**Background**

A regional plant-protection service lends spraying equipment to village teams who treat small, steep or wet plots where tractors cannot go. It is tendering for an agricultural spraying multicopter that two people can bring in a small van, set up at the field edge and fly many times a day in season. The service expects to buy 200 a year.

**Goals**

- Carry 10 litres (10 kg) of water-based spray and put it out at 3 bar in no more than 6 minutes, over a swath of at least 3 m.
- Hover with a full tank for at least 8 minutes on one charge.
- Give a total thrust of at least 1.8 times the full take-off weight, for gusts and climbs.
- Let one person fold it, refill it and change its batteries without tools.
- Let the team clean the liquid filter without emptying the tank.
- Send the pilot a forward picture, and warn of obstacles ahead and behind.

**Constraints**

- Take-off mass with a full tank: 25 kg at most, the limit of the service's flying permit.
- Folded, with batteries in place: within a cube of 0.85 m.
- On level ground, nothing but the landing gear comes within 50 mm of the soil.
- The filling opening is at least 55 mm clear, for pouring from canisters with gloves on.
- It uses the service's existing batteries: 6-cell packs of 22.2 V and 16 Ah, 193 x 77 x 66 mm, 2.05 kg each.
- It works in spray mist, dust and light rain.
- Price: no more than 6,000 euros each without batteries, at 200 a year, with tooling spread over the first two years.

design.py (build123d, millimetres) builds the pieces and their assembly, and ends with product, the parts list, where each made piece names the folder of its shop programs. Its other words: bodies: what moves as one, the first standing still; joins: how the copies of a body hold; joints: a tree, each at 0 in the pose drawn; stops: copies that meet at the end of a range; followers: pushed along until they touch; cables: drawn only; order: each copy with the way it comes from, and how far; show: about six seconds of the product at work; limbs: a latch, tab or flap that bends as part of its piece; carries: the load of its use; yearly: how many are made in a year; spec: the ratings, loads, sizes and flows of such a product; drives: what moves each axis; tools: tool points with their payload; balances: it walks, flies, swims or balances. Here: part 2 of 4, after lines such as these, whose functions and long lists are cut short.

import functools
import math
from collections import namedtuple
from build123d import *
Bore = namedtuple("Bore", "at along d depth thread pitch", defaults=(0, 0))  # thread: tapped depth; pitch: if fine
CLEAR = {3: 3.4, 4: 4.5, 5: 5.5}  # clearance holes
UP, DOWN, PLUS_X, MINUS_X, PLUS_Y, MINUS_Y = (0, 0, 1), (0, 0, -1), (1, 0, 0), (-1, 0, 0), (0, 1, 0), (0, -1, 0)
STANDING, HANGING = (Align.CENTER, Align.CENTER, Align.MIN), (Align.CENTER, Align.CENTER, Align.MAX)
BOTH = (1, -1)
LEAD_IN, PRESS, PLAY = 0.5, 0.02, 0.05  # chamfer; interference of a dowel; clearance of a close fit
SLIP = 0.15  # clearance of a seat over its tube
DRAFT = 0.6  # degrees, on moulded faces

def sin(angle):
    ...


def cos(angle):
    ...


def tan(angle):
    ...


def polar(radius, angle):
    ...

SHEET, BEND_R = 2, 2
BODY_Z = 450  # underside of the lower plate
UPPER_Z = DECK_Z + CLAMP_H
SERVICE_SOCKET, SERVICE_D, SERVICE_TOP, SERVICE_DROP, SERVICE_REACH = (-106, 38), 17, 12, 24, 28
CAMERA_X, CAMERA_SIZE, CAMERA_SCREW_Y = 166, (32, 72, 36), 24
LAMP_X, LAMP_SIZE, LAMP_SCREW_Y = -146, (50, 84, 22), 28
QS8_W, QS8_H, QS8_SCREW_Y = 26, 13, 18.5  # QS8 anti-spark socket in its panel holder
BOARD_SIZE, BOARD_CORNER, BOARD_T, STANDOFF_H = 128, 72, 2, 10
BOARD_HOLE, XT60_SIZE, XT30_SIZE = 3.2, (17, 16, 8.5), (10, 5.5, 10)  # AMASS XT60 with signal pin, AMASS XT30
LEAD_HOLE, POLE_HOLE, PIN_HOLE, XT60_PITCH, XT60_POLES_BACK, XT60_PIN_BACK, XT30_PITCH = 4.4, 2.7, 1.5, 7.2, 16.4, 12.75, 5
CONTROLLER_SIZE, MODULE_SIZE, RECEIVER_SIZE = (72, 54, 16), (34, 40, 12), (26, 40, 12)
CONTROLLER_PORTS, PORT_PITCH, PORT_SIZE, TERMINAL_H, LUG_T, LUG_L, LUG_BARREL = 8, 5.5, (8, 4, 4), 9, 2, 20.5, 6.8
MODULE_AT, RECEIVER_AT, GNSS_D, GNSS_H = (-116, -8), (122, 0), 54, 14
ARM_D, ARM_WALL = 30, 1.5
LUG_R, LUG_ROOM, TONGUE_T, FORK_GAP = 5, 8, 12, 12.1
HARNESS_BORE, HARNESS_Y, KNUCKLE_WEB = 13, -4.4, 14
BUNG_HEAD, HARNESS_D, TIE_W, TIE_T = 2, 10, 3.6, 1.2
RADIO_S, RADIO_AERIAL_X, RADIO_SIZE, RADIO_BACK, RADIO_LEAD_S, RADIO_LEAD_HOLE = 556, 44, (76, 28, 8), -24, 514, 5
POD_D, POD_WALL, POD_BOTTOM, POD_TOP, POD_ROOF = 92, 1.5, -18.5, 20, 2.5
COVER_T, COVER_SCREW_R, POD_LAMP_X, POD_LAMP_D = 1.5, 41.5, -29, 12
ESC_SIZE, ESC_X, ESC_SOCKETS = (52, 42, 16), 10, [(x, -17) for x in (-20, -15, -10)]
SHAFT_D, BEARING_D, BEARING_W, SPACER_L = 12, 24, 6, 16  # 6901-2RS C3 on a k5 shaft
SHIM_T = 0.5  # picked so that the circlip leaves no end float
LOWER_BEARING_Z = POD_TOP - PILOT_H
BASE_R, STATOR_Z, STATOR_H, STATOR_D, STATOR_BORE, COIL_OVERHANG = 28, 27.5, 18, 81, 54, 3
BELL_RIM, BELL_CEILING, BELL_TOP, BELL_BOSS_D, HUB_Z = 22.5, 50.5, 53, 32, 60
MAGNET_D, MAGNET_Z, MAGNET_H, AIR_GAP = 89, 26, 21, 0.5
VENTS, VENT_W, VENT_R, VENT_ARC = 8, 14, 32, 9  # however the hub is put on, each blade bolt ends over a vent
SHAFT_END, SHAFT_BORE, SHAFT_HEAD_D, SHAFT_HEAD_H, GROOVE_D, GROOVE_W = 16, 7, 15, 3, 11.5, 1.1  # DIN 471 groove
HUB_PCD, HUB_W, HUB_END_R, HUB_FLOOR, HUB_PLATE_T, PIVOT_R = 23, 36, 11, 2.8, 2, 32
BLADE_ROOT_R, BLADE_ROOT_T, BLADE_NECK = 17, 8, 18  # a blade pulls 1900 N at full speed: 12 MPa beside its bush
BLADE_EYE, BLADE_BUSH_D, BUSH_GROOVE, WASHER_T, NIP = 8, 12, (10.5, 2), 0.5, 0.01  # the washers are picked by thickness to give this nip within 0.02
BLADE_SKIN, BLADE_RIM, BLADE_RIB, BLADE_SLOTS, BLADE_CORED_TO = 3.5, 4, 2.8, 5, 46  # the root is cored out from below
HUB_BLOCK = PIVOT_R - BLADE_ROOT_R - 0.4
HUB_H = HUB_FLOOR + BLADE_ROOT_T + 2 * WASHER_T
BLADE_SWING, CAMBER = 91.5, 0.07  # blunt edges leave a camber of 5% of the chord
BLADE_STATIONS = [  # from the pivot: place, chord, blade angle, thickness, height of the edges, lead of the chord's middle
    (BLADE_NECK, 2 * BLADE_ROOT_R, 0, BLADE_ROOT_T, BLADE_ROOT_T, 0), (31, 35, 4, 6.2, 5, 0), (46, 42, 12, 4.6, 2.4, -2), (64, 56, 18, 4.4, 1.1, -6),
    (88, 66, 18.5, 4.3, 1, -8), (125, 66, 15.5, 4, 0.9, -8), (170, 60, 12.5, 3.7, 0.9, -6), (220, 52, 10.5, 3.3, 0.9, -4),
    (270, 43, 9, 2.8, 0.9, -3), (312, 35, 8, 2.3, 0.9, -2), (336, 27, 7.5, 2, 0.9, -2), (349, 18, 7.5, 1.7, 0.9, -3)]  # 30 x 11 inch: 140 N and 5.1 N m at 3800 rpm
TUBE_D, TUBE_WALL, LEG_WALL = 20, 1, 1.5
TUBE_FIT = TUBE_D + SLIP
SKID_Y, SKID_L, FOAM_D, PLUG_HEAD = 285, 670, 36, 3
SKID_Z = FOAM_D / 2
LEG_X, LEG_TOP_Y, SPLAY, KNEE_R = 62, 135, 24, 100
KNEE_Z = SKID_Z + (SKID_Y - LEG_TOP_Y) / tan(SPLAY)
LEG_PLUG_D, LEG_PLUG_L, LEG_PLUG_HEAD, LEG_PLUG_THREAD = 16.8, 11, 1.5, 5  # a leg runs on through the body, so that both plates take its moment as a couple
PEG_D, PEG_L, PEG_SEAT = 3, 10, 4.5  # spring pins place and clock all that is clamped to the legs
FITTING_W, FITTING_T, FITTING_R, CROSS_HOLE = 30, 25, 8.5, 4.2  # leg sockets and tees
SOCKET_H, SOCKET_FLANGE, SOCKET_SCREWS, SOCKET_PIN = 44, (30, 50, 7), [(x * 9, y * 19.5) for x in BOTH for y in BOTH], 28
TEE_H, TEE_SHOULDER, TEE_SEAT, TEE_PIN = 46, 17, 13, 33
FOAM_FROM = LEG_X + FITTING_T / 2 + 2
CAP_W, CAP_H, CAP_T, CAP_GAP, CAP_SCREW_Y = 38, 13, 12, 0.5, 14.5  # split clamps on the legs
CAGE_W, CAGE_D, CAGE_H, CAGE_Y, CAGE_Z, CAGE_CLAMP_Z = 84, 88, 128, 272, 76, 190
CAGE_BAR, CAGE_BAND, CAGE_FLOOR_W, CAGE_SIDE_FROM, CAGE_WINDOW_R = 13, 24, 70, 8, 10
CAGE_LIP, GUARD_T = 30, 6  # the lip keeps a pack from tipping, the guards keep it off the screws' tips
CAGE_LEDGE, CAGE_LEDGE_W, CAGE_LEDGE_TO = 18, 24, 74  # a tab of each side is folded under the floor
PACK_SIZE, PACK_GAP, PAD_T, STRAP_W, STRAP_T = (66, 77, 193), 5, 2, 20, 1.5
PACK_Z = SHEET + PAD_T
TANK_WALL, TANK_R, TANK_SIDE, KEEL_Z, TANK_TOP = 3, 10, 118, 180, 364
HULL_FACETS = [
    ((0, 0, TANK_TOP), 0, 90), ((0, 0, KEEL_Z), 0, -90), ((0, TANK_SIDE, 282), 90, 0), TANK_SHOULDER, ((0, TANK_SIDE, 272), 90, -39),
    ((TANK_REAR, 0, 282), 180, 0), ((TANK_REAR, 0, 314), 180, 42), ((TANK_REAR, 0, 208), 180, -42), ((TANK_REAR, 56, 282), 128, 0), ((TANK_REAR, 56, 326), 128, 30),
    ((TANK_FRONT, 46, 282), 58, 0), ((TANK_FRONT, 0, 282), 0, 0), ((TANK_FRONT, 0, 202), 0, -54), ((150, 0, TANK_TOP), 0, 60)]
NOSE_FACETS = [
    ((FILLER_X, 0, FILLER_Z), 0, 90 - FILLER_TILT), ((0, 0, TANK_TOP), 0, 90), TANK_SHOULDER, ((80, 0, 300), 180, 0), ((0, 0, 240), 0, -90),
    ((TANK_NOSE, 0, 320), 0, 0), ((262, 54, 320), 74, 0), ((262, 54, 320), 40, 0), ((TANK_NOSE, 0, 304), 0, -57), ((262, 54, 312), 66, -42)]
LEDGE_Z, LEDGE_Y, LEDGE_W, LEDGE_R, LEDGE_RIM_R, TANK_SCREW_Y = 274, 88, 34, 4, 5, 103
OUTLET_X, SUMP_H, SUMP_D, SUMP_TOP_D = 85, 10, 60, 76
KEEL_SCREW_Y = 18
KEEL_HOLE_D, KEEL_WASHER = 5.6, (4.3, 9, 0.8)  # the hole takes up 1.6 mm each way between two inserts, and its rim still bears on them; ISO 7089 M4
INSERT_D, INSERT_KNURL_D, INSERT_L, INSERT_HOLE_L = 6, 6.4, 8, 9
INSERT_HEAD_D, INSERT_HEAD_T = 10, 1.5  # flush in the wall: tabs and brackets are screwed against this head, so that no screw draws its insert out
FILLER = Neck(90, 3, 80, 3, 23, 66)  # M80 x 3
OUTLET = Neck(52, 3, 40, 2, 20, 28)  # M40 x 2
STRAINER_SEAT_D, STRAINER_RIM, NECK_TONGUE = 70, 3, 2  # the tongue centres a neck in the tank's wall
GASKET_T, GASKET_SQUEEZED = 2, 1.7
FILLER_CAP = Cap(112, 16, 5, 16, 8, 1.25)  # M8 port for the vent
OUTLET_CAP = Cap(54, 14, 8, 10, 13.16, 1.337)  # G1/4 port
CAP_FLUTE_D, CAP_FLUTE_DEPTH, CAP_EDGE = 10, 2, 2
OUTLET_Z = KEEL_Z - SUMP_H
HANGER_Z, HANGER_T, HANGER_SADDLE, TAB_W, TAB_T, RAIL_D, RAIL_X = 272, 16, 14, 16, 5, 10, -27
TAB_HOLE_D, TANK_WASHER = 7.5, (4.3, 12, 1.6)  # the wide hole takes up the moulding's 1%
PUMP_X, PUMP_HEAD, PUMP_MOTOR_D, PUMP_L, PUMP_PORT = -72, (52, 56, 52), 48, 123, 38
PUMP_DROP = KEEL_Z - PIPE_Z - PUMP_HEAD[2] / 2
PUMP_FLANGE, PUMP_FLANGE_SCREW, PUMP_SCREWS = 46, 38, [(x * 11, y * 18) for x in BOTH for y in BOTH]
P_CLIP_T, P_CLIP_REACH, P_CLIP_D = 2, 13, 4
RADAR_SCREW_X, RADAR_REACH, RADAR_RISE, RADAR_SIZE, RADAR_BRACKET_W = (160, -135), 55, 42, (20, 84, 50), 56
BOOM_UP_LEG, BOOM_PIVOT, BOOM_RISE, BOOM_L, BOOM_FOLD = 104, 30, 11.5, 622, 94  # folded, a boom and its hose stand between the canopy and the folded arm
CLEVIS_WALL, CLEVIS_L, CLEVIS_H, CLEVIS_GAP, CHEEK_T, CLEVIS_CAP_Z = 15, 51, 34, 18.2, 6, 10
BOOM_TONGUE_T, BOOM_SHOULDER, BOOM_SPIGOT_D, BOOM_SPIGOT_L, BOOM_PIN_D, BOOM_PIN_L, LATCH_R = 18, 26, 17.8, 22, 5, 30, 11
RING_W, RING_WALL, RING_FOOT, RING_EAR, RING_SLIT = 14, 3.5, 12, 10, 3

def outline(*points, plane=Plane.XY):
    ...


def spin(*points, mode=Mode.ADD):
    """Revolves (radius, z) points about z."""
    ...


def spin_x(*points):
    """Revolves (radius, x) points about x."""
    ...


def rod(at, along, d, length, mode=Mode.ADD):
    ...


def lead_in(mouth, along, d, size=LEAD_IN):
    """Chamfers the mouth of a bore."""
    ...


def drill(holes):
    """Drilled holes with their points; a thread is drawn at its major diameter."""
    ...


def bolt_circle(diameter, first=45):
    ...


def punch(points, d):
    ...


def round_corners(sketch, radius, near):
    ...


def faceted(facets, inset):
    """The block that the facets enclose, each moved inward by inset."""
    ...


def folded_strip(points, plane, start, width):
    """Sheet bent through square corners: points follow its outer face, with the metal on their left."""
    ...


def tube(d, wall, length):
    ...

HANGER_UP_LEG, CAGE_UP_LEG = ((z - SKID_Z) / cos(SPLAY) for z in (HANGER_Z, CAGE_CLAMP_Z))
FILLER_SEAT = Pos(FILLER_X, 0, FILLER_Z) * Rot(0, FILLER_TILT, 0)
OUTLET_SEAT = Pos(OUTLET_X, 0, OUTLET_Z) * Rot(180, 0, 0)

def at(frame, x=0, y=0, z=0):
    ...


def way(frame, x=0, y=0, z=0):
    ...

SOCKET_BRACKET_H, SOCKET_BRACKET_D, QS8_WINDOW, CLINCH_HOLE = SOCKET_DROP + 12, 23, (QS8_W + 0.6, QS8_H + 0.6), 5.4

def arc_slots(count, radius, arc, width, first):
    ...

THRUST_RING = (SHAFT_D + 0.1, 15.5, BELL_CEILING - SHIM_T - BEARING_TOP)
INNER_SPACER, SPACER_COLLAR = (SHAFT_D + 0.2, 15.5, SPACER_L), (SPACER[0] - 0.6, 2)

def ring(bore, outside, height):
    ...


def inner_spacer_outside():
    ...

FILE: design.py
def make_inner_spacer():  # it backs the upper inner ring while the shaft is pressed in, and its collar keeps it in line until then
    with BuildPart() as spacer:
        spin((INNER_SPACER[0] / 2, 0), *inner_spacer_outside(), (INNER_SPACER[0] / 2, SPACER_L))
    return spacer.part


def make_thrust_ring():
    return ring(*THRUST_RING)


GROOVE_Z = LOWER_BEARING_Z - GROOVE_W
SHAFT_TOP = HUB_Z + SHAFT_HEAD_H
SHAFT_HOLLOW = Bore((0, 0, SHAFT_END), UP, SHAFT_BORE, 40)


def make_motor_shaft():
    r, head = SHAFT_D / 2, (SHAFT_HEAD_D - PLAY) / 2
    with BuildPart() as shaft:
        spin((0, SHAFT_END), (r - LEAD_IN, SHAFT_END), (r, SHAFT_END + LEAD_IN), (r, GROOVE_Z), (GROOVE_D / 2, GROOVE_Z), (GROOVE_D / 2, LOWER_BEARING_Z),
             (r, LOWER_BEARING_Z), (r, HUB_Z - GROOVE_W), (GROOVE_D / 2, HUB_Z - GROOVE_W), (GROOVE_D / 2, HUB_Z), (head, HUB_Z), (head, SHAFT_TOP), (0, SHAFT_TOP))
        drill([SHAFT_HOLLOW])
    return shaft.part


BELL_BORE = SHAFT_D - 0.03  # press fit
BELL_OUTSIDE = [(BELL_BOSS_D / 2 - LEAD_IN, HUB_Z), (BELL_BOSS_D / 2, HUB_Z - LEAD_IN), (BELL_BOSS_D / 2, BELL_TOP), (POD_D / 2 - 2.5, BELL_TOP), (POD_D / 2, BELL_TOP - 2.5), (POD_D / 2, BELL_RIM)]
BELL_INSIDE = [(MAGNET_D / 2 + LEAD_IN, BELL_RIM), (MAGNET_D / 2, BELL_RIM + LEAD_IN), (MAGNET_D / 2, MAGNET_Z + MAGNET_H), (MAGNET_D / 2 - 1.5, MAGNET_Z + MAGNET_H),
               (MAGNET_D / 2 - 1.5, BELL_CEILING), (BELL_BORE / 2, BELL_CEILING), (BELL_BORE / 2, HUB_Z)]
BELL_HOLES = [Bore((x, y, HUB_Z), DOWN, 3, HUB_Z - BELL_CEILING + 3, HUB_Z - BELL_CEILING + 1.5) for x, y in bolt_circle(HUB_PCD)]


def bell_vents():
    return arc_slots(VENTS, VENT_R, VENT_ARC, VENT_W, 0)


def make_motor_bell():  # with its magnets and shaft it is balanced to G6.3, by putty under the roof
    with BuildPart() as bell:
        spin(*BELL_OUTSIDE, *BELL_INSIDE)
        extrude(Pos(0, 0, BELL_CEILING) * bell_vents(), BELL_TOP - BELL_CEILING, dir=UP, mode=Mode.SUBTRACT)
        drill(BELL_HOLES)
    return bell.part


def hub_plan():
    """A lozenge round the centre and both pivots."""
    touch = math.degrees(math.acos((HUB_W / 2 - HUB_END_R) / PIVOT_R))
    (x0, y0), (x1, y1) = polar(HUB_W / 2, touch), polar(HUB_END_R, touch)
    with BuildSketch() as plan:
        with BuildLine():
            for s in BOTH:
                ThreePointArc((-x0, s * y0), (0, s * HUB_W / 2), (x0, s * y0))
                ThreePointArc((s * (PIVOT_R + x1), y1), (s * (PIVOT_R + HUB_END_R), 0), (s * (PIVOT_R + x1), -y1))
                for t in BOTH:
                    Line((s * x0, t * y0), (s * (PIVOT_R + x1), t * y1))
        make_face()
    return plan.sketch


HUB_HOLES = [Bore((x, y, HUB_H), DOWN, CLEAR[3], HUB_H + 0.5) for x, y in bolt_circle(HUB_PCD)]
HUB_PIVOT_HOLES = [Bore((x * PIVOT_R, 0, HUB_FLOOR), DOWN, 5.2, HUB_FLOOR + 0.5) for x in BOTH]


def make_propeller_hub():
    with BuildPart() as hub:
        extrude(hub_plan(), HUB_H, dir=UP)
        with Locations(*[(x * (HUB_BLOCK + 15), 0, HUB_FLOOR) for x in BOTH]):  # a seat for each blade
            Box(30, 2 * HUB_W, HUB_H, align=STANDING, mode=Mode.SUBTRACT)
        rod((0, 0, 0), UP, SHAFT_HEAD_D, HUB_H, Mode.SUBTRACT)
        drill(HUB_HOLES + HUB_PIVOT_HOLES)
    return hub.part


def make_hub_plate():
    with BuildPart() as plate:
        with BuildSketch():
            add(hub_plan())
            punch(bolt_circle(HUB_PCD), CLEAR[3])
            punch([(x * PIVOT_R, 0) for x in BOTH], 5.3)
            punch([(0, 0)], 10)
        extrude(amount=HUB_PLATE_T, dir=UP)
    return plate.part


PIVOT_SLEEVE = (5.1, BLADE_EYE - PLAY, HUB_H - HUB_FLOOR - NIP)
BUSH_GROOVE_ENDS = -BUSH_GROOVE[1] / 2, BUSH_GROOVE[1] / 2


def make_pivot_sleeve():  # the bolt clamps hub and plate solid on it; the washers only drag, so that the blade swings out straight as it spins
    return ring(*PIVOT_SLEEVE)


def make_blade_bush():  # the blade is moulded round it
    r, groove, half, (low, high) = BLADE_BUSH_D / 2, BUSH_GROOVE[0] / 2, BLADE_ROOT_T / 2, BUSH_GROOVE_ENDS
    with BuildPart() as bush:
        spin((BLADE_EYE / 2, -half), (r, -half), (r, low), (groove, low), (groove, high), (r, high), (r, half), (BLADE_EYE / 2, half))
    return bush.part


CHORD_SHARES, CHORD_KNOTS = (0, 0.04, 0.12, 0.25, 0.42, 0.6, 0.8, 1), [0, 0.1, 0.2, 0.33, 0.48, 0.64, 0.82, 1]


def blade_line(station, hand, face):
    """Points across a blade from its leading edge: face 1 the upper face, -1 the lower, 0 the camber line."""
    x, chord, angle, thick, edge, lead = station
    points = []
    for u in CHORD_SHARES:
        swell = 2.6 * math.sqrt(u) * (1 - u)
        camber = 4 * CAMBER * chord * u * (1 - u) * (1 - edge / thick)
        across = (0.5 - u) * chord
        points.append(Vector(x, hand * (lead + across * cos(angle)), (lead + across) * sin(angle) + camber + face * (edge + (thick - edge) * swell) / 2))
    return points


def blade_slots():
    r = BLADE_ROOT_R - BLADE_RIM
    with BuildSketch(Plane.XY.offset(-BLADE_ROOT_T)) as slots:
        Rectangle(BLADE_CORED_TO, 2 * r, align=(Align.MIN, Align.CENTER))
        Circle(r)
        with GridLocations(0, (2 * r + BLADE_RIB) / BLADE_SLOTS, 1, BLADE_SLOTS - 1):
            Rectangle(BLADE_CORED_TO, BLADE_RIB, align=(Align.MIN, Align.CENTER), mode=Mode.SUBTRACT)
        punch([(0, 0)], BLADE_BUSH_D + 2 * BLADE_RIM)
    return slots.sketch


@functools.cache
def solid_blade(hand):
    sections = []
    for station in BLADE_STATIONS:
        upper, lower = blade_line(station, hand, 1), blade_line(station, hand, -1)
        curves = [Edge.make_spline(line, parameters=CHORD_KNOTS) for line in (upper, lower)]
        sections.append(Face(Wire([curves[0], Edge.make_line(upper[-1], lower[-1]), curves[1], Edge.make_line(lower[0], upper[0])])))
    with BuildPart() as solid:
        loft(sections)
        with BuildSketch():
            Circle(BLADE_ROOT_R)
            Rectangle(BLADE_NECK, 2 * BLADE_ROOT_R, align=(Align.MIN, Align.CENTER))
            punch([(0, 0)], BLADE_EYE)
        extrude(amount=BLADE_ROOT_T / 2, both=True)
    return solid.part


def blade_cores(hand):
    with BuildPart() as cores:
        extrude(blade_slots(), 2 * BLADE_ROOT_T, taper=DRAFT)
        add(Pos(0, 0, -BLADE_SKIN) * solid_blade(hand), mode=Mode.INTERSECT)
    return cores.part


def blade(hand):
    """Blades are paired within 0.2 g."""
    with BuildPart() as part:
        add(solid_blade(hand))
        add([blade_cores(hand), make_blade_bush()], mode=Mode.SUBTRACT)
    return part.part


def make_anticlockwise_blade():
    return blade(1)


def make_clockwise_blade():
    return blade(-1)


# ================================================================ Landing gear
def cross_screw(z):
    """A screw through a fitting and its tube: clear in the near wall, tapped in the far one."""
    return [Bore((FITTING_W / 2, 0, z), MINUS_X, CROSS_HOLE, 7), Bore((-FITTING_W / 2, 0, z), PLUS_X, 4, 10, 7.5)]


LEG_SOCKET_HOLES = [Bore((x, y, 0), DOWN, 4, SOCKET_FLANGE[2] + 4, SOCKET_FLANGE[2] + 2) for x, y in SOCKET_SCREWS]


def socket_flange():
    with BuildSketch() as plan:
        RectangleRounded(*SOCKET_FLANGE[:2], 5)
    return plan.sketch


def fitting_plan():
    with BuildSketch() as plan:
        RectangleRounded(FITTING_W, FITTING_T, FITTING_R)
    return plan.sketch


def make_leg_socket():
    with BuildPart() as socket:
        extrude(socket_flange(), SOCKET_FLANGE[2], dir=DOWN)
        extrude(fitting_plan(), SOCKET_H, dir=DOWN)
        Hole(TUBE_FIT / 2)
        spin((0, -SOCKET_H), (TUBE_FIT / 2 + LEAD_IN, -SOCKET_H), (0, TUBE_FIT / 2 + LEAD_IN - SOCKET_H), mode=Mode.SUBTRACT)
        drill(LEG_SOCKET_HOLES + cross_screw(-SOCKET_PIN))
    return socket.part


FOOT = Pos(SKID_Y, 0, SKID_Z) * Rot(0, -SPLAY, 0)
LEG_HOLES = [Bore((LEG_TOP_Y + TUBE_D / 2, 0, BODY_Z - SOCKET_PIN), MINUS_X, CROSS_HOLE, TUBE_D + 1), Bore(at(FOOT, TUBE_D / 2, 0, TEE_PIN), way(FOOT, -1), CROSS_HOLE, TUBE_D + 1)]
LEG_HOLES += [Bore(at(FOOT, x * TUBE_D / 2, y * TUBE_D / 2, z), way(FOOT, -x, -y), PEG_D + 0.2, 3)
              for x, y, z in ((-1, 0, HANGER_UP_LEG), (0, 1, CAGE_UP_LEG), (0, -1, CAGE_UP_LEG), (1, 0, BOOM_UP_LEG))]
LEG_END_Z = UPPER_Z - LEG_PLUG_HEAD
LEG_PLUG_OUTSIDE = [(LEG_PLUG_D / 2 - LEAD_IN, -LEG_PLUG_L), (LEG_PLUG_D / 2, LEAD_IN - LEG_PLUG_L), (LEG_PLUG_D / 2, -LEG_PLUG_HEAD), (TUBE_D / 2 - 0.2, -LEG_PLUG_HEAD), (TUBE_D / 2 - 0.2, 0)]


def peg_hole(side):
    """In the floor of a leg's seat, on that side of x."""
    return Bore((side * (TUBE_D / 2 - 0.5), 0, 0), (side, 0, 0), PEG_D, PEG_SEAT + 1.5)


def make_leg_plug():
    with BuildPart() as plug:
        spin((LEG_PLUG_THREAD / 2, -LEG_PLUG_L), *LEG_PLUG_OUTSIDE, (LEG_PLUG_THREAD / 2, 0))
    return plug.part


def make_leg():
    with BuildPart() as leg:
        with BuildLine() as path:
            FilletPolyline((LEG_TOP_Y, 0, LEG_END_Z), (LEG_TOP_Y, 0, KNEE_Z), at(FOOT, z=TEE_SEAT), radius=KNEE_R)
        with BuildSketch(Plane((LEG_TOP_Y, 0, LEG_END_Z))):
            Circle(TUBE_D / 2)
            Circle(TUBE_D / 2 - LEG_WALL, mode=Mode.SUBTRACT)
        sweep(path=path.line)
        drill(LEG_HOLES)
    return leg.part


def tee_side(height):
    with BuildSketch(Plane.XZ) as side:
        Circle(FITTING_W / 2)
        Rectangle(FITTING_W, height, align=(Align.CENTER, Align.MIN))
    return side.sketch


def make_skid_tee():
    with BuildPart() as tee:
        extrude(tee_side(TEE_SHOULDER), FITTING_T / 2, both=True)
        extrude(Pos(0, 0, TEE_SHOULDER) * fitting_plan(), TEE_H - TEE_SHOULDER, dir=UP)
        rod((0, -FITTING_T / 2, 0), PLUS_Y, TUBE_FIT, FITTING_T, Mode.SUBTRACT)
        rod((0, 0, TEE_SEAT), UP, TUBE_FIT, TEE_H, Mode.SUBTRACT)
        spin((0, TEE_H), (TUBE_FIT / 2 + LEAD_IN, TEE_H), (0, TEE_H - TUBE_FIT / 2 - LEAD_IN), mode=Mode.SUBTRACT)
        drill(cross_screw(0) + cross_screw(TEE_PIN))
    return tee.part


SKID_TUBE_L = SKID_L - 2 * PLUG_HEAD
FOAM_L = SKID_TUBE_L / 2 - FOAM_FROM
SKID_HOLES = [Bore((SKID_TUBE_L / 2 + x * LEG_X, TUBE_D / 2, 0), MINUS_Y, CROSS_HOLE, TUBE_D + 1) for x in BOTH]


def make_skid_tube():
    with BuildPart() as skid:
        tube(TUBE_D, TUBE_WALL, SKID_TUBE_L)
        drill(SKID_HOLES)
    return skid.part


def make_skid_sleeve():
    with BuildPart() as sleeve:
        tube(FOAM_D, (FOAM_D - TUBE_D) / 2, FOAM_L)
    return sleeve.part


SADDLE_H = LEG_X - CAGE_W / 2


def cap_holes(height):
    return [Bore((height, y * CAP_SCREW_Y, 0), MINUS_X, CLEAR[4], height) for y in BOTH] + [peg_hole(1)] * (height == SADDLE_H)


def half_clamp_outline(height):
    with BuildSketch() as plan:
        add(outline((CAP_GAP, -CAP_W / 2), (height, -CAP_W / 2), (height, CAP_W / 2), (CAP_GAP, CAP_W / 2)))
        round_corners(plan, 1, [(height, y * CAP_W / 2) for y in BOTH])
        punch([(0, 0)], TUBE_D)
    return plan.sketch


def half_clamp(height):
    """Half of a split clamp round a leg; it lies on the +x side."""
    with BuildPart() as half:
        extrude(half_clamp_outline(height), CAP_T / 2, both=True)
        drill(cap_holes(height))
    return half.part


def make_clamp_cap():
    return half_clamp(CAP_H)


def make_cage_saddle():
    return half_clamp(SADDLE_H)


CAGE_LEG_Y = CAGE_Y - SKID_Y + (CAGE_CLAMP_Z - SKID_Z) * tan(SPLAY)
CAGE_NUTS = [(CAGE_LEG_Y + s * CAP_SCREW_Y * cos(SPLAY), CAGE_CLAMP_Z - CAGE_Z - s * CAP_SCREW_Y * sin(SPLAY)) for s in BOTH]  # y, z
CAGE_FLOOR_D = PACK_GAP + PACK_SIZE[1]
CAGE_WINDOW_H = CAGE_H - CAGE_BAR - CAGE_BAND
CAGE_WINDOW, CAGE_SIDE_WINDOW = (CAGE_W - 2 * CAGE_BAR, CAGE_WINDOW_H, CAGE_WINDOW_R), (CAGE_D - 2 * CAGE_BAR, CAGE_WINDOW_H - 2 * CAGE_SIDE_FROM, CAGE_WINDOW_R)
STRAP_SLOT = (STRAP_W + 4, 8)


def make_battery_cage():
    half, bend = CAGE_W / 2, BEND_R + SHEET
    with BuildPart() as cage:
        add(folded_strip([(-half, CAGE_D), (-half, 0), (half, 0), (half, CAGE_D), (half - CAGE_LIP, CAGE_D)], Plane.XY, CAGE_SIDE_FROM, CAGE_H - CAGE_SIDE_FROM))
        add(folded_strip([(0, CAGE_SIDE_FROM), (0, 0), (CAGE_FLOOR_D, 0)], Plane.YZ, -CAGE_FLOOR_W / 2, CAGE_FLOOR_W))
        for s in BOTH:
            add(folded_strip([(s * (half - CAGE_LEDGE), -SHEET), (s * half, -SHEET), (s * half, CAGE_SIDE_FROM)][::s], Plane.XZ, -CAGE_LEDGE_TO, CAGE_LEDGE_W))
        with BuildSketch(Plane.XZ):
            with Locations((0, CAGE_BAR + CAGE_WINDOW_H / 2)):
                RectangleRounded(*CAGE_WINDOW)
        extrude(amount=-SHEET, mode=Mode.SUBTRACT)
        with BuildSketch(Plane.YZ):
            with Locations((CAGE_D / 2, CAGE_BAR + CAGE_WINDOW_H / 2)):
                RectangleRounded(*CAGE_SIDE_WINDOW)
            with Locations(*CAGE_NUTS):
                Circle(CLINCH_HOLE / 2)
        extrude(amount=half, both=True, mode=Mode.SUBTRACT)
        Box(*STRAP_SLOT, bend, align=(Align.CENTER, Align.MIN, Align.MIN), mode=Mode.SUBTRACT)
    return cage.part


def make_screw_guard():
    with BuildPart() as guard:
        with BuildSketch():
            SlotCenterToCenter(2 * CAP_SCREW_Y, 14)
            punch([(x * CAP_SCREW_Y, 0) for x in BOTH], 8.2)
        extrude(amount=GUARD_T)
    return guard.part


def make_battery_pad():
    with BuildPart() as pad:
        with BuildSketch():
            RectangleRounded(PACK_SIZE[0], PACK_SIZE[1], 4, align=(Align.CENTER, Align.MIN))
        extrude(amount=PAD_T)
    return pad.part


# ================================================================ Tank
LEDGE_SCREWS = [(x * LEG_X, y * TANK_SCREW_Y, LEDGE_Z) for y in BOTH for x in BOTH]
KEEL_SCREWS = [(x, y * KEEL_SCREW_Y, KEEL_Z) for x in (PUMP_X + PUMP_FLANGE_SCREW, PUMP_X - PUMP_FLANGE_SCREW, *RADAR_SCREW_X) for y in BOTH]


def insert_pin(d, length, inset):
    with BuildPart() as pin:
        Cylinder(d / 2 + inset, length + inset, align=STANDING)
        if inset:
            fillet(pin.edges().sort_by(Axis.Z)[-1], inset)
    return pin.part


@functools.cache
def tank_body(inset):
    """The tank as a solid, inset from its outer face; the wall follows the ledges and the pins for the inserts."""
    with BuildPart() as ledge:
        with Locations((0, LEDGE_Y - inset, LEDGE_Z + inset)):
            Box(LEDGE_W + 2 * inset, 60, 120, align=(Align.CENTER, Align.MIN, Align.MAX))
        fillet(ledge.edges(), LEDGE_R + inset)
    with BuildPart() as pin:
        add([insert_pin(INSERT_D, INSERT_HOLE_L, inset), insert_pin(INSERT_HEAD_D, INSERT_HEAD_T, inset)])
    with BuildPart() as body:
        add([faceted(HULL_FACETS, TANK_R), faceted(NOSE_FACETS, TANK_R)])
        offset(amount=TANK_R - inset, kind=Kind.ARC)
        with Locations((OUTLET_X, 0, OUTLET_Z + inset)):
            Cone(SUMP_D / 2 - inset / 2, SUMP_TOP_D / 2 - inset / 2, SUMP_H, align=STANDING)
        add([Rot(0, 0, turn) * Pos(x * LEG_X, 0, 0) * ledge.part for turn in (0, 180) for x in BOTH], mode=Mode.SUBTRACT)
        fillet(body.edges(Select.NEW), LEDGE_RIM_R - inset)
        add([Pos(*seat) * pin.part for seat in LEDGE_SCREWS + KEEL_SCREWS], mode=Mode.SUBTRACT)
    return body.part


def make_tank():
    with BuildPart() as tank:
        add(tank_body(0))
        add(tank_body(TANK_WALL), mode=Mode.SUBTRACT)
        for seat, neck in ((FILLER_SEAT, FILLER), (OUTLET_SEAT, OUTLET)):
            rod(at(seat, z=1), way(seat, z=-1), neck.bore + 2 * NECK_TONGUE, TANK_WALL + 2, Mode.SUBTRACT)
    return tank.part


def neck_outside(neck):
    r, root = neck.thread_d / 2, neck.thread_d / 2 - 0.7 * neck.pitch
    relief = neck.flange_h + 1.5 * neck.pitch
    tongue = neck.bore / 2 + NECK_TONGUE
    return [(root, neck.height), (r, neck.height - 0.7 * neck.pitch), (r, relief), (root, relief), (root, neck.flange_h), (neck.flange_d / 2, neck.flange_h), (neck.flange_d / 2, 0),
            (tongue, 0), (tongue, LEAD_IN - TANK_WALL), (tongue - LEAD_IN, -TANK_WALL)]


FILLER_INSIDE = [(STRAINER_SEAT_D / 2, FILLER.height), (STRAINER_SEAT_D / 2, FILLER.height - STRAINER_RIM), (FILLER.bore / 2, FILLER.height - STRAINER_RIM), (FILLER.bore / 2, -TANK_WALL)]
OUTLET_INSIDE = [(OUTLET.bore / 2, OUTLET.height), (OUTLET.bore / 2, -TANK_WALL)]


def make_filler_neck():  # spin-welded to the tank
    with BuildPart() as neck:
        spin(*neck_outside(FILLER), *reversed(FILLER_INSIDE))
    return neck.part


def make_outlet_neck():  # spin-welded to the tank
    with BuildPart() as neck:
        spin(*neck_outside(OUTLET), *reversed(OUTLET_INSIDE))
    return neck.part


def flute_circle(cap):
    return cap.d / 2 - CAP_FLUTE_DEPTH + CAP_FLUTE_D / 2


def cap_thread_end(neck):
    """The thread runs out into a relief, where the neck's chamfered end lies."""
    return -GASKET_SQUEEZED - 0.75 * neck.pitch


def tank_cap(cap, neck):
    """z = 0 is the face that presses the gasket."""
    r = cap.d / 2
    with BuildPart() as part:
        spin((cap.port / 2, 0), (neck.thread_d / 2, 0), (neck.thread_d / 2, -cap.skirt), (r, -cap.skirt), (r, cap.roof - CAP_EDGE), (r - CAP_EDGE, cap.roof), (cap.port / 2, cap.roof))
        with BuildSketch(Plane.XY.offset(cap.roof)):
            with PolarLocations(flute_circle(cap), cap.flutes):
                Circle(CAP_FLUTE_D / 2)
        extrude(amount=-cap.roof - cap.skirt, mode=Mode.SUBTRACT)
    return part.part


def make_filler_cap():
    return tank_cap(FILLER_CAP, FILLER)


def make_outlet_cap():
    return tank_cap(OUTLET_CAP, OUTLET)

def level(inward, up):
    """A point of a hanger's side, given level from the leg's axis and in height from the tank's ledge."""
    z = LEDGE_Z - HANGER_Z + up
    return -inward * cos(SPLAY) + z * sin(SPLAY), inward * sin(SPLAY) + z * cos(SPLAY)


TAB_SCREW = SKID_Y - (HANGER_Z - SKID_Z) * tan(SPLAY) - TANK_SCREW_Y
RAIL_AT, RAIL_HOLE = level(-RAIL_X, -1), RAIL_D + 0.1
HANGER_HOLES = [Bore((-CAP_GAP, y * CAP_SCREW_Y, 0), MINUS_X, 4, HANGER_SADDLE + 4, HANGER_SADDLE + 2) for y in BOTH] + [peg_hole(-1)]
TAB_HOLE = Bore((level(TAB_SCREW, 0)[0], 0, level(TAB_SCREW, 0)[1]), (-sin(SPLAY), 0, -cos(SPLAY)), TAB_HOLE_D, TAB_T + 1)


def hanger_side():
    with BuildSketch(Plane.XZ) as side:
        add(outline((-CAP_GAP, -HANGER_T / 2), (-CAP_GAP, HANGER_T / 2), (-HANGER_SADDLE, HANGER_T / 2), level(24, 7), level(32, 7), level(46, 0), level(TAB_SCREW + 8, 0),
                    level(TAB_SCREW + 8, -TAB_T), level(TAB_SCREW - 10, -TAB_T), level(32, -10), (-HANGER_SADDLE, -HANGER_T / 2)))
        round_corners(side, 8.5, [(-HANGER_SADDLE, HANGER_T / 2), level(46, 0), level(32, -10)])
    return side.sketch


def make_tank_hanger():
    with BuildPart() as hanger:
        extrude(hanger_side(), CAP_W / 2, both=True)
        with Locations(*[(-HANGER_SADDLE, y * (TAB_W + CAP_W) / 2, 0) for y in BOTH]):  # the arm is thinner than the saddle
            Box(100, CAP_W, 100, align=(Align.MAX, Align.CENTER, Align.CENTER), mode=Mode.SUBTRACT)
        Cylinder(TUBE_D / 2, 2 * HANGER_T, mode=Mode.SUBTRACT)
        rod((RAIL_AT[0], -TAB_W / 2, RAIL_AT[1]), PLUS_Y, RAIL_HOLE, TAB_W, Mode.SUBTRACT)
        drill(HANGER_HOLES + [TAB_HOLE])
    return hanger.part


RAIL_L, RAIL_WALL = 2 * LEG_X + TAB_W, 1


def make_tank_rail():
    with BuildPart() as rail:
        tube(RAIL_D, RAIL_WALL, RAIL_L)
    return rail.part


PUMP_BRACKET_EDGE = [(-PUMP_FLANGE, -SHEET), (-PUMP_HEAD[0] / 2, -SHEET), (-PUMP_HEAD[0] / 2, -PUMP_DROP), (PUMP_HEAD[0] / 2, -PUMP_DROP), (PUMP_HEAD[0] / 2, -SHEET), (PUMP_FLANGE, -SHEET)]
PUMP_FLANGE_SCREWS = [(x * PUMP_FLANGE_SCREW, y * KEEL_SCREW_Y) for x in BOTH for y in BOTH]


def make_pump_bracket():
    with BuildPart() as bracket:
        add(folded_strip(PUMP_BRACKET_EDGE, Plane.XZ, -PUMP_HEAD[1] / 2, PUMP_HEAD[1]))
        drill([Bore((x, y, 0), DOWN, KEEL_HOLE_D, SHEET) for x, y in PUMP_FLANGE_SCREWS])
        drill([Bore((x, y, 0), DOWN, CLEAR[4], PUMP_DROP) for x, y in PUMP_SCREWS])
    return bracket.part


RADAR_BRACKET_BACK, RADAR_BRACKET_TOP = -9, RADAR_RISE + 10
RADAR_BRACKET_EDGE = [(RADAR_BRACKET_BACK, -SHEET), (RADAR_REACH, -SHEET), (RADAR_REACH, RADAR_BRACKET_TOP)]
RADAR_HOLES = [(y * KEEL_SCREW_Y, RADAR_RISE) for y in BOTH]


def make_radar_bracket():
    with BuildPart() as bracket:
        add(folded_strip(RADAR_BRACKET_EDGE, Plane.XZ, -RADAR_BRACKET_W / 2, RADAR_BRACKET_W))
        drill([Bore((0, y * KEEL_SCREW_Y, 0), DOWN, KEEL_HOLE_D, SHEET) for y in BOTH])
        drill([Bore((RADAR_REACH, y, z), MINUS_X, CLEAR[4], SHEET) for y, z in RADAR_HOLES])
    return bracket.part


# ================================================================ Spray booms
CLEVIS_W = CLEVIS_GAP + 2 * CHEEK_T
CLEVIS_HOLES = [Bore((CAP_GAP, y * CAP_SCREW_Y, z * CLEVIS_CAP_Z), PLUS_X, 4, 12, 9.5) for y in BOTH for z in BOTH] + [peg_hole(1)]
LATCH_HOLE = Bore((BOOM_PIVOT + LATCH_R, CLEVIS_W / 2, 0), MINUS_Y, 10, CLEVIS_W + 5, CLEVIS_W + 2.5, 1)  # M10 x 1 in both cheeks, for a left or a right boom


def clevis_side():
    with BuildSketch(Plane.XZ) as side:
        add(outline((CAP_GAP, -CLEVIS_H / 2), (CLEVIS_L, -CLEVIS_H / 2), (CLEVIS_L, CLEVIS_H / 2), (CAP_GAP, CLEVIS_H / 2)))
        round_corners(side, 14, [(CLEVIS_L, z * CLEVIS_H / 2) for z in BOTH])
    return side.sketch


def make_boom_bracket():
    with BuildPart() as bracket:
        extrude(clevis_side(), CLEVIS_W / 2, both=True)
        with Locations((CAP_GAP, 0, 0)):
            Box(CLEVIS_WALL - CAP_GAP, CAP_W, CLEVIS_H, align=(Align.MIN, Align.CENTER, Align.CENTER))
        with Locations((CLEVIS_WALL, 0, 0)):
            Box(CLEVIS_L, CLEVIS_GAP, CLEVIS_H, align=(Align.MIN, Align.CENTER, Align.CENTER), mode=Mode.SUBTRACT)
        Cylinder(TUBE_D / 2, CLEVIS_H, mode=Mode.SUBTRACT)
        rod((BOOM_PIVOT, -CLEVIS_W / 2, 0), PLUS_Y, BOOM_PIN_D - PRESS, CLEVIS_W, Mode.SUBTRACT)
        drill(CLEVIS_HOLES + [LATCH_HOLE])
    return bracket.part


def on_tongue(x, z, fold=0):
    """A point of a boom's tongue, given square to the clevis as the boom stands open, or folded by that angle."""
    turn = SPLAY - BOOM_RISE - fold
    return x * cos(turn) - z * sin(turn), x * sin(turn) + z * cos(turn)


HEEL = BOOM_PIVOT - CLEVIS_WALL
BOOM_DOWEL_X, BOOM_DOWEL_D, LATCH_HOLE_D = BOOM_SHOULDER + BOOM_SPIGOT_L / 2, 3, 5.2
LATCH_HOLES = [on_tongue(LATCH_R, 0), on_tongue(LATCH_R, 0, BOOM_FOLD)]  # open, folded


def tongue_side():
    """The heel stops the open boom, the crown the folded one."""
    crown, corner = on_tongue(-HEEL, 13, BOOM_FOLD), on_tongue(-HEEL, HEEL * tan(BOOM_FOLD / 2))
    with BuildSketch(Plane.XZ) as side:
        add(outline(on_tongue(-HEEL, -HEEL), on_tongue(6, -HEEL - 1), (BOOM_SHOULDER, -TUBE_D / 2), (BOOM_SHOULDER, TUBE_D / 2), crown, corner))
        round_corners(side, HEEL + 2, [corner])
        round_corners(side, 2, [on_tongue(-HEEL, -HEEL), crown])
        punch([(0, 0)], BOOM_PIN_D + PLAY)
        punch(LATCH_HOLES, LATCH_HOLE_D)
    return side.sketch


def make_boom_root():
    with BuildPart() as root:
        extrude(tongue_side(), BOOM_TONGUE_T / 2, both=True)
        rod((BOOM_SHOULDER, 0, 0), PLUS_X, BOOM_SPIGOT_D, BOOM_SPIGOT_L)
        chamfer(root.edges().sort_by(Axis.X)[-1], LEAD_IN)
        rod((BOOM_DOWEL_X, -TUBE_D / 2, 0), PLUS_Y, BOOM_DOWEL_D - PRESS, TUBE_D, Mode.SUBTRACT)
    return root.part


BOOM_TUBE_L = BOOM_L - BOOM_SHOULDER
BOOM_TUBE_HOLES = [Bore((BOOM_DOWEL_X - BOOM_SHOULDER, TUBE_D / 2, 0), MINUS_Y, BOOM_DOWEL_D + 0.1, TUBE_D + 1)]


def make_boom_tube():
    with BuildPart() as boom:
        tube(TUBE_D, TUBE_WALL, BOOM_TUBE_L)
        drill(BOOM_TUBE_HOLES)
    return boom.part


RING_EARS_W = RING_SLIT + 10


def ring_screw_z(d):
    return d / 2 + RING_EAR - 3.5


def ring_clamp_holes(d):
    return [Bore((0, 0, -d / 2 - RING_FOOT), UP, 6, RING_FOOT + 5, RING_FOOT + 3), Bore((0, RING_EARS_W / 2, ring_screw_z(d)), MINUS_Y, CLEAR[3], 5.5),
            Bore((0, -RING_EARS_W / 2, ring_screw_z(d)), PLUS_Y, 3, 9, 6.5)]


def ring_clamp_outline(d):
    r = d / 2 + RING_WALL
    with BuildSketch(Plane.YZ) as side:
        Circle(r)
        Rectangle(RING_W, d / 2 + RING_FOOT, align=(Align.CENTER, Align.MAX))
        Rectangle(RING_EARS_W, d / 2 + RING_EAR, align=(Align.CENTER, Align.MIN))
        round_corners(side, 4.5, [(y * w / 2, z * math.sqrt(r * r - w * w / 4)) for y in BOTH for w, z in ((RING_W, -1), (RING_EARS_W, 1))])
    return side.sketch


def ring_clamp(d):
    """A slit ring on a tube along x, with a tapped foot below."""
    with BuildPart() as clamp:
        extrude(ring_clamp_outline(d), RING_W / 2, both=True)
        with BuildSketch(Plane.YZ):
            Circle((d + SLIP) / 2)
            Rectangle(RING_SLIT, d + RING_EAR, align=(Align.CENTER, Align.MIN))
        extrude(amount=RING_W / 2, both=True, mode=Mode.SUBTRACT)
        lead_in((-RING_W / 2, 0, 0), PLUS_X, d + SLIP)
        drill(ring_clamp_holes(d))
    return clamp.part


def make_nozzle_clamp():
    return ring_clamp(TUBE_D)


def make_radio_clamp():
    return ring_clamp(ARM_D)


# ================================================================ Bought: fasteners and bearings
BUTTON_HEADS = {3: (5.7, 1.65, 2), 4: (7.6, 2.2, 2.5), 5: (9.5, 2.75, 3), 6: (10.5, 3.3, 4)}  # ISO 7380: across, high, key
SOCKET_HEADS = {3: (5.5, 3, 2.5), 4: (7, 4, 3)}  # ISO 4762


def hexagon(across_flats, z, height, mode=Mode.ADD):
    with BuildSketch(Plane.XY.offset(z)) as flats:
        RegularPolygon(across_flats / 2, 6, major_radius=False)
    extrude(flats.sketch, height, mode=mode)


@functools.cache
def make_button_screw(d, length):
    across, high, key = BUTTON_HEADS[d]
    with BuildPart() as screw:
        with BuildSketch(Plane.XZ):
            with BuildLine():
                Polyline((0.22 * across, high), (0, high), (0, -length), (0.38 * d, -length), (d / 2, 0.12 * d - length), (d / 2, 0), (across / 2, 0), (across / 2, 0.15 * high))
                RadiusArc((across / 2, 0.15 * high), (0.22 * across, high), -0.55 * across)
            make_face()
        revolve(axis=Axis.Z)
        hexagon(key, 0.4 * high, high, Mode.SUBTRACT)
    return screw.part


@functools.cache
def make_socket_screw(d, length):
    across, high, key = SOCKET_HEADS[d]
    with BuildPart() as screw:
        spin((0, high), (0, -length), (0.38 * d, -length), (d / 2, 0.12 * d - length), (d / 2, 0), (across / 2, 0), (across / 2, 0.9 * high), (0.45 * across, high))
        hexagon(key, 0.45 * high, high, Mode.SUBTRACT)
    return screw.part


def make_nut(d, across_flats, height, collar=0):
    with BuildPart() as nut:
        hexagon(across_flats, 0, height)
        if collar:
            rod((0, 0, height), UP, 0.9 * across_flats, collar)
        Hole(d / 2)
    return nut.part


def make_clinch_nut():
    with BuildPart() as nut:
        spin((2, -0.9), (CLINCH_HOLE / 2, -0.9), (CLINCH_HOLE / 2, 0), (3.95, 0), (3.95, 2), (2, 2))
    return nut.part


def make_insert():  # its knurl, which lies in the tank's wall, isn't drawn
    with BuildPart() as insert:
        spin((2, 0), (INSERT_HEAD_D / 2, 0), (INSERT_HEAD_D / 2, -INSERT_HEAD_T), (INSERT_D / 2, -INSERT_HEAD_T), (INSERT_D / 2, -INSERT_L), (2, -INSERT_L))
    return insert.part


def make_spring_pin():
    with BuildPart() as pin:
        tube(PEG_D, 0.6, PEG_L)
        Box(PEG_L, 0.3, PEG_D, align=(Align.MIN, Align.CENTER, Align.MIN), mode=Mode.SUBTRACT)
    return pin.part


def make_o_ring(bore, cord):
    with BuildPart() as seal:
        Torus((bore + cord) / 2, cord / 2)
    return seal.part


def make_dowel(d, length):
    with BuildPart() as dowel:
        Cylinder(d / 2, length, align=STANDING)
        chamfer(dowel.edges().filter_by(GeomType.CIRCLE), d / 10)
    return dowel.part


def make_bearing_outer_ring():
    return ring(16.4, BEARING_D, BEARING_W)


def make_bearing_inner_ring():
    return ring(SHAFT_D, 15.8, BEARING_W)


def make_blade_washer():
    return ring(BLADE_EYE + 0.2, 2 * HUB_END_R, WASHER_T)


def make_shim():
    return ring(SHAFT_D + 0.1, 18, SHIM_T)


def make_tank_washer():
    return ring(*TANK_WASHER)


def make_keel_washer():
    return ring(*KEEL_WASHER)


def make_rivet(outside, bore):
    grip = (outside - bore) / 2
    with BuildPart() as rivet:
        spin((0, 0.6), (1, 0.6), (1, 1.3), (2.2, 1.05), (3.35, 0.45), (3.35, 0), (1.6, 0), (1.6, -grip), (2.3, -grip - 1), (1.7, -grip - 3.2), (0, -grip - 3.2))
    return rivet.part


def make_circlip():
    inner = GROOVE_D / 2
    with BuildPart() as clip:
        with BuildSketch():
            with Locations((0, 0.36)):
                Circle(inner + 1.44)
            with Locations((0, -0.6 * inner)):
                Rectangle(10.1, 9, align=(Align.CENTER, Align.MAX))
            Circle(inner + 3.3, mode=Mode.INTERSECT)
            Circle(inner, mode=Mode.SUBTRACT)
            Rectangle(3.3, 12, align=(Align.CENTER, Align.MAX), mode=Mode.SUBTRACT)
            punch([(x * 3.35, -6.55) for x in BOTH], 1.7)
        extrude(amount=1)
    return clip.part


def make_grommet(hole, bore, flange, panel=SHEET, lip=2):
    with BuildPart() as grommet:
        spin((bore / 2, -lip), (flange / 2 - lip / 2, -lip), (flange / 2, -lip / 2), (flange / 2, 0), (hole / 2, 0), (hole / 2, panel), (flange / 2, panel), (flange / 2, panel + lip / 2),
             (flange / 2 - lip / 2, panel + lip), (bore / 2, panel + lip))
    return grommet.part


def make_cable_tie(d, other_d=0, apart=0):
    """Drawn tight round one round thing, or round two whose axes lie that far apart along x."""
    def loop(r, other_r):
        with BuildSketch() as shape:
            Circle(r)
            if apart:
                touch = math.degrees(math.acos((r - other_r) / apart))
                (x0, y0), (x1, y1) = polar(r, touch), polar(other_r, touch)
                add(outline((x0, -y0), (apart + x1, -y1), (apart + x1, y1), (x0, y0)))
                with Locations((apart, 0)):
                    Circle(other_r)
        return shape.sketch

    with BuildPart() as tie:
        extrude(loop(d / 2 + TIE_T, other_d / 2 + TIE_T), TIE_W, dir=UP)
        extrude(loop(d / 2, other_d / 2), TIE_W, dir=UP, mode=Mode.SUBTRACT)
        with Locations((-d / 2 - TIE_T / 2, 0, 0)):
            Box(4.6, 6.4, 6.2, align=(Align.MAX, Align.CENTER, Align.MIN))
    return tie.part


def make_p_clip():
    r = (P_CLIP_D + P_CLIP_T) / 2
    with BuildPart() as clip:
        with BuildSketch(Plane.XZ):
            add(outline((-5, 0), (P_CLIP_REACH, 0), (P_CLIP_REACH, P_CLIP_T), (-5, P_CLIP_T)))
            with Locations((P_CLIP_REACH, r)):
                Circle(r)
            punch([(P_CLIP_REACH, r)], P_CLIP_D)
        extrude(amount=5, both=True)
        Hole(2.15)
    return clip.part


def make_harness_bung():
    r = ARM_D / 2 - ARM_WALL + 0.2
    with BuildPart() as bung:
        spin_x((HARNESS_D / 2, -BUNG_HEAD), (ARM_D / 2 - 0.2, -BUNG_HEAD), (ARM_D / 2 - 0.2, 0), (r, 0), (r, 4), (r - 1, 6), (HARNESS_D / 2, 6))
    return bung.part


def make_tube_plug():
    r = TUBE_D / 2 - TUBE_WALL
    ribs = [point for z in (-3, -6, -9) for point in ((r - 1.5, z + 0.5), (r + 0.15, z + 0.3), (r + 0.15, z - 0.1), (r - 1.5, z - 0.6))]
    with BuildPart() as plug:
        spin((0, PLUG_HEAD - 1.5), (0, PLUG_HEAD), (TUBE_D / 2 - 1, PLUG_HEAD), (TUBE_D / 2, PLUG_HEAD - 1), (TUBE_D / 2, 0), (r - 1.5, 0), *ribs, (r - 1.5, -11), (r - 2.7, -11), (r - 2.7, PLUG_HEAD - 1.5))
    return plug.part


ROOT_BUSH_L = KNUCKLE_WEB - LUG_ROOM  # each bush lines its bore from end to end


def make_harness_bush(length):
    r = HARNESS_BORE / 2 - 0.03
    with BuildPart() as bush:
        spin_x((r - 1, -length), (r, -length), (r, 0), (r - 1, 0))
        fillet(bush.edges().filter_by(GeomType.CIRCLE).group_by(SortBy.RADIUS)[0], 0.8)
    return bush.part


PLUNGER_THREAD, PLUNGER_TRAVEL = 17, 5


def make_plunger_body():
    with BuildPart() as body:
        Cylinder(5, PLUNGER_THREAD, align=HANGING)
        hexagon(13, 0, 6)
        Hole(2.53, 40)
    return body.part


def make_plunger_pin():
    tip = -PLUNGER_THREAD - PLUNGER_TRAVEL
    with BuildPart() as pin:
        spin((0, tip), (2.1, tip), (2.5, tip + 0.4), (2.5, 6.3), (6.5, 6.3), (6.7, 12), (10.5, 18.5), (9.8, 21.5), (6, 25.3), (0, 26.3))
    return pin.part


# ================================================================ Bought: motors and electronics
def case(size, corner=3, edge=1):
    """A moulded case that stands on z = 0."""
    with BuildPart() as box:
        with BuildSketch():
            RectangleRounded(size[0], size[1], corner)
        extrude(amount=size[2])
        chamfer(box.edges().group_by(Axis.Z)[-1], edge)
    return box.part


def make_stator():  # 36 wound teeth on a laminated yoke
    yoke, shoe = STATOR_BORE / 2 + 3, STATOR_D / 2 - 2
    with BuildPart() as stator:
        with BuildSketch():
            Circle(yoke)
            with PolarLocations(yoke - 1, 36):
                Rectangle(shoe - yoke + 2, 2.4, align=(Align.MIN, Align.CENTER))
            with PolarLocations(shoe, 36):
                Rectangle(1.9, 5.6, align=(Align.MIN, Align.CENTER))
            punch([(0, 0)], STATOR_BORE)
        extrude(amount=STATOR_H)
        with BuildSketch(Plane.XY.offset(-COIL_OVERHANG)):
            with PolarLocations(yoke + 0.3, 36):
                Rectangle(shoe - yoke - 0.6, 4.8, align=(Align.MIN, Align.CENTER))
        extrude(amount=STATOR_H + 2 * COIL_OVERHANG)
    return stator.part


def make_magnet_ring():  # 42 magnets in a steel ring
    with BuildPart() as rotor:
        with BuildSketch():
            Circle(MAGNET_D / 2 - 0.02)
            punch([(0, 0)], MAGNET_D - 2.6)
            with PolarLocations(STATOR_D / 2 + AIR_GAP, 42):
                Rectangle(2.4, 5, align=(Align.MIN, Align.CENTER))
        extrude(amount=MAGNET_H)
    return rotor.part


def make_speed_controller():
    with BuildPart() as esc:
        add(case(ESC_SIZE, 4))
        with Locations((8, 0, ESC_SIZE[2])):
            with GridLocations(6, 0, 5, 1):
                Box(3, ESC_SIZE[1] - 10, 3, align=HANGING, mode=Mode.SUBTRACT)
        for x, y in ESC_SOCKETS:
            rod((x, y, ESC_SIZE[2]), DOWN, 3.5, 8, Mode.SUBTRACT)
    return esc.part


def make_position_lamp():
    with BuildPart() as lamp:
        spin((0, 7), (POD_LAMP_D / 2, 7), (POD_LAMP_D / 2, 0), (12, 0), (12, -4), (10, -9), (6, -12), (0, -13))
    return lamp.part


def make_flight_controller():
    with BuildPart() as unit:
        add(case(CONTROLLER_SIZE, 4, 1.5))
        with Locations(*[(x * (CONTROLLER_SIZE[0] / 2 - 10), 0, CONTROLLER_SIZE[2]) for x in BOTH]):  # rows of latching sockets
            with GridLocations(0, PORT_PITCH, 1, CONTROLLER_PORTS):
                Box(*PORT_SIZE, align=HANGING, mode=Mode.SUBTRACT)
    return unit.part


def make_power_module():
    return case(MODULE_SIZE)


def make_receiver():
    return case(RECEIVER_SIZE)


def make_satellite_unit():
    with BuildPart() as puck:
        Cylinder(GNSS_D / 2, GNSS_H, align=STANDING)
        fillet(puck.edges().sort_by(Axis.Z)[-1], 6)
    return puck.part


def make_camera():
    with BuildPart() as camera:
        add(case(CAMERA_SIZE, 4, 2))
        for y, d in ((0, 16), (23, 19), (-23, 19)):  # the lens between two lamps
            rod((CAMERA_SIZE[0] / 2, y, CAMERA_SIZE[2] / 2), PLUS_X, d, 3)
            rod((CAMERA_SIZE[0] / 2 + 1, y, CAMERA_SIZE[2] / 2), PLUS_X, d - 4, 2, Mode.SUBTRACT)
        for y in BOTH:
            rod((0, y * CAMERA_SCREW_Y, 0), UP, 3, 8, Mode.SUBTRACT)
    return camera.part


def make_status_lamp():
    with BuildPart() as lamp:
        add(case(LAMP_SIZE, 8, 4))
        for y in BOTH:
            rod((0, y * LAMP_SCREW_Y, 0), UP, 3, 8, Mode.SUBTRACT)
    return lamp.part


def make_antenna():
    with BuildPart() as antenna:
        spin((0, 8), (3, 8), (3, 0), (5, 0), (5, -28), (4, -34), (3, -120), (2, -122), (0, -122))
    return antenna.part


def make_telemetry_radio():
    with BuildPart() as radio:
        with Locations((RADIO_BACK, 0, 0)):
            Box(*RADIO_SIZE, align=(Align.MIN, Align.CENTER, Align.MAX))
        fillet(radio.edges().filter_by(Axis.Z), 4)
        rod((0, 0, 0), UP, 6, 10)
        rod((RADIO_AERIAL_X, 0, -8), DOWN, 13, 28)
        with Locations((RADIO_AERIAL_X, 0, -36)):
            Cone(3, 4.5, 80, align=HANGING)
        rod((RADIO_BACK, 0, -RADIO_SIZE[2] / 2), PLUS_X, 4, 4, Mode.SUBTRACT)  # its lead's socket
    return radio.part


def make_radar():
    with BuildPart() as radar:
        Box(*RADAR_SIZE, align=(Align.MIN, Align.CENTER, Align.CENTER))
        fillet(radar.edges().filter_by(Axis.X), 5)
        chamfer(radar.edges().group_by(Axis.X)[-1], 2)
        for y, _ in RADAR_HOLES:
            rod((0, y, 0), PLUS_X, 4, 8, Mode.SUBTRACT)
    return radar.part


def make_socket(size):
    """A board socket that opens upward; size as it stands."""
    with BuildPart() as socket:
        Box(*size, align=STANDING)
        with Locations((0, 0, size[2])):
            Box(size[0] - 2, size[1] - 2, 6, align=HANGING, mode=Mode.SUBTRACT)
    return socket.part


def make_plug(size, grip):
    """The plug for such a socket; z = 0 is the socket's mouth."""
    with BuildPart() as plug:
        Box(size[0], size[1], grip, align=STANDING)
        chamfer(plug.edges().filter_by(Axis.Z).group_by(Axis.X)[0], 1.5)  # the keyed side
        Box(size[0] - 1.96, size[1] - 1.96, 6, align=HANGING)  # a little tight in its socket
    return plug.part


QS8_SIZE, QS8_MOUTH, QS8_GRIP = (QS8_W, QS8_H, 20), 8, 26
XT60_STANDING, XT60_GRIP, XT30_GRIP = (XT60_SIZE[1], XT60_SIZE[2], XT60_SIZE[0]), 14, 8
HEADER_SIZE = (20, 9, 9)


def make_battery_socket():
    """z = 0 is the face of its flange that lies on the bracket."""
    with BuildPart() as socket:
        add(Pos(0, 0, QS8_MOUTH - QS8_SIZE[2]) * make_socket(QS8_SIZE))
        with BuildSketch():
            SlotCenterToCenter(2 * QS8_SCREW_Y, QS8_H)
            punch([(x * QS8_SCREW_Y, 0) for x in BOTH], 3)
        extrude(amount=-5)
    return socket.part


def make_power_terminal():
    with BuildPart() as terminal:
        spin((0, -BOARD_T - 1), (LEAD_HOLE / 2 - 0.1, -BOARD_T - 1), (LEAD_HOLE / 2 - 0.1, 0), (6, 0), (6, TERMINAL_H), (3, TERMINAL_H), (3, 1.5), (0, 1.5))
    return terminal.part


def make_lug():
    with BuildPart() as lug:
        with BuildSketch():
            Circle(5.5)
            add(outline((0, -5.5), (7, -5.5), (12, -LUG_BARREL / 2), (12, LUG_BARREL / 2), (7, 5.5), (0, 5.5)))
            punch([(0, 0)], 6.4)
        extrude(amount=LUG_T)
        rod((LUG_L, 0, LUG_BARREL / 2), MINUS_X, LUG_BARREL - 0.02, 11)
        rod((LUG_L, 0, LUG_BARREL / 2), MINUS_X, 4.8, 9, Mode.SUBTRACT)
    return lug.part


def make_service_socket():  # z = 0 is the sealed face of its flange
    with BuildPart() as socket:
        spin((0, -10), (7.5, -10), (7.5, -2), (11.5, -2), (11.5, 0), (SERVICE_D / 2, 0), (SERVICE_D / 2, SERVICE_TOP), (0, SERVICE_TOP))
    return socket.part


def make_service_plug():
    with BuildPart() as plug:
        spin((0, -10), (7.48, -10), (7.48, -2), (10.5, -2), (10.5, -14), (8.5, -15), (8.5, -SERVICE_DROP - 7), (7, -SERVICE_DROP - 8.5), (0, -SERVICE_DROP - 8.5))
        rod((0, 0, -SERVICE_DROP), PLUS_Y, 13, SERVICE_REACH)
    return plug.part


def make_battery():
    with BuildPart() as pack:
        Box(*PACK_SIZE, align=(Align.CENTER, Align.MIN, Align.MIN))
        fillet(pack.edges(), 4)
    return pack.part


def make_battery_strap():
    with BuildPart() as strap:
        with BuildSketch(Plane.YZ):
            with Locations((PACK_GAP + PACK_SIZE[1] / 2, (PACK_Z + PACK_SIZE[2]) / 2)):
                RectangleRounded(PACK_SIZE[1] + 2 * STRAP_T, PACK_Z + PACK_SIZE[2] + 2 * STRAP_T, 3)
                Rectangle(PACK_SIZE[1], PACK_Z + PACK_SIZE[2], mode=Mode.SUBTRACT)
        extrude(amount=STRAP_W / 2, both=True)
        with Locations((0, PACK_GAP - STRAP_T, CAGE_H + 12)):  # the buckle
            Box(STRAP_W + 4, 4, 18, align=(Align.CENTER, Align.MAX, Align.CENTER))
    return strap.part


# ================================================================ Bought: spray system
def make_strainer():
    r = FILLER.bore / 2 - 1
    with BuildPart() as basket:
        spin((0, -50), (r - 6, -50), (r, 0), (STRAINER_SEAT_D / 2 - 0.2, 0), (STRAINER_SEAT_D / 2 - 0.2, STRAINER_RIM - 0.2), (r - 1, STRAINER_RIM - 0.2), (r - 1, 0), (r - 7, -49), (0, -49))
        with BuildSketch(Plane.XY.offset(-50)):  # the panels of its gauze
            add(arc_slots(4, 14, 30, 12, 0))
        extrude(amount=1, dir=UP, mode=Mode.SUBTRACT)
    return basket.part


VENT_Z, VENT_SPIGOT, VENT_THREAD = 4, 14, 10


def make_vent():
    with BuildPart() as vent:
        Cylinder(FILLER_CAP.port / 2, VENT_THREAD, align=HANGING)
        Cylinder(7, 7, align=STANDING)
        rod((0, 0, VENT_Z), PLUS_X, 5, VENT_SPIGOT)
        rod((0, 0, 5), DOWN, 2.5, VENT_THREAD + 5, Mode.SUBTRACT)
        rod((0, 0, VENT_Z), PLUS_X, 2.5, VENT_SPIGOT, Mode.SUBTRACT)
    return vent.part
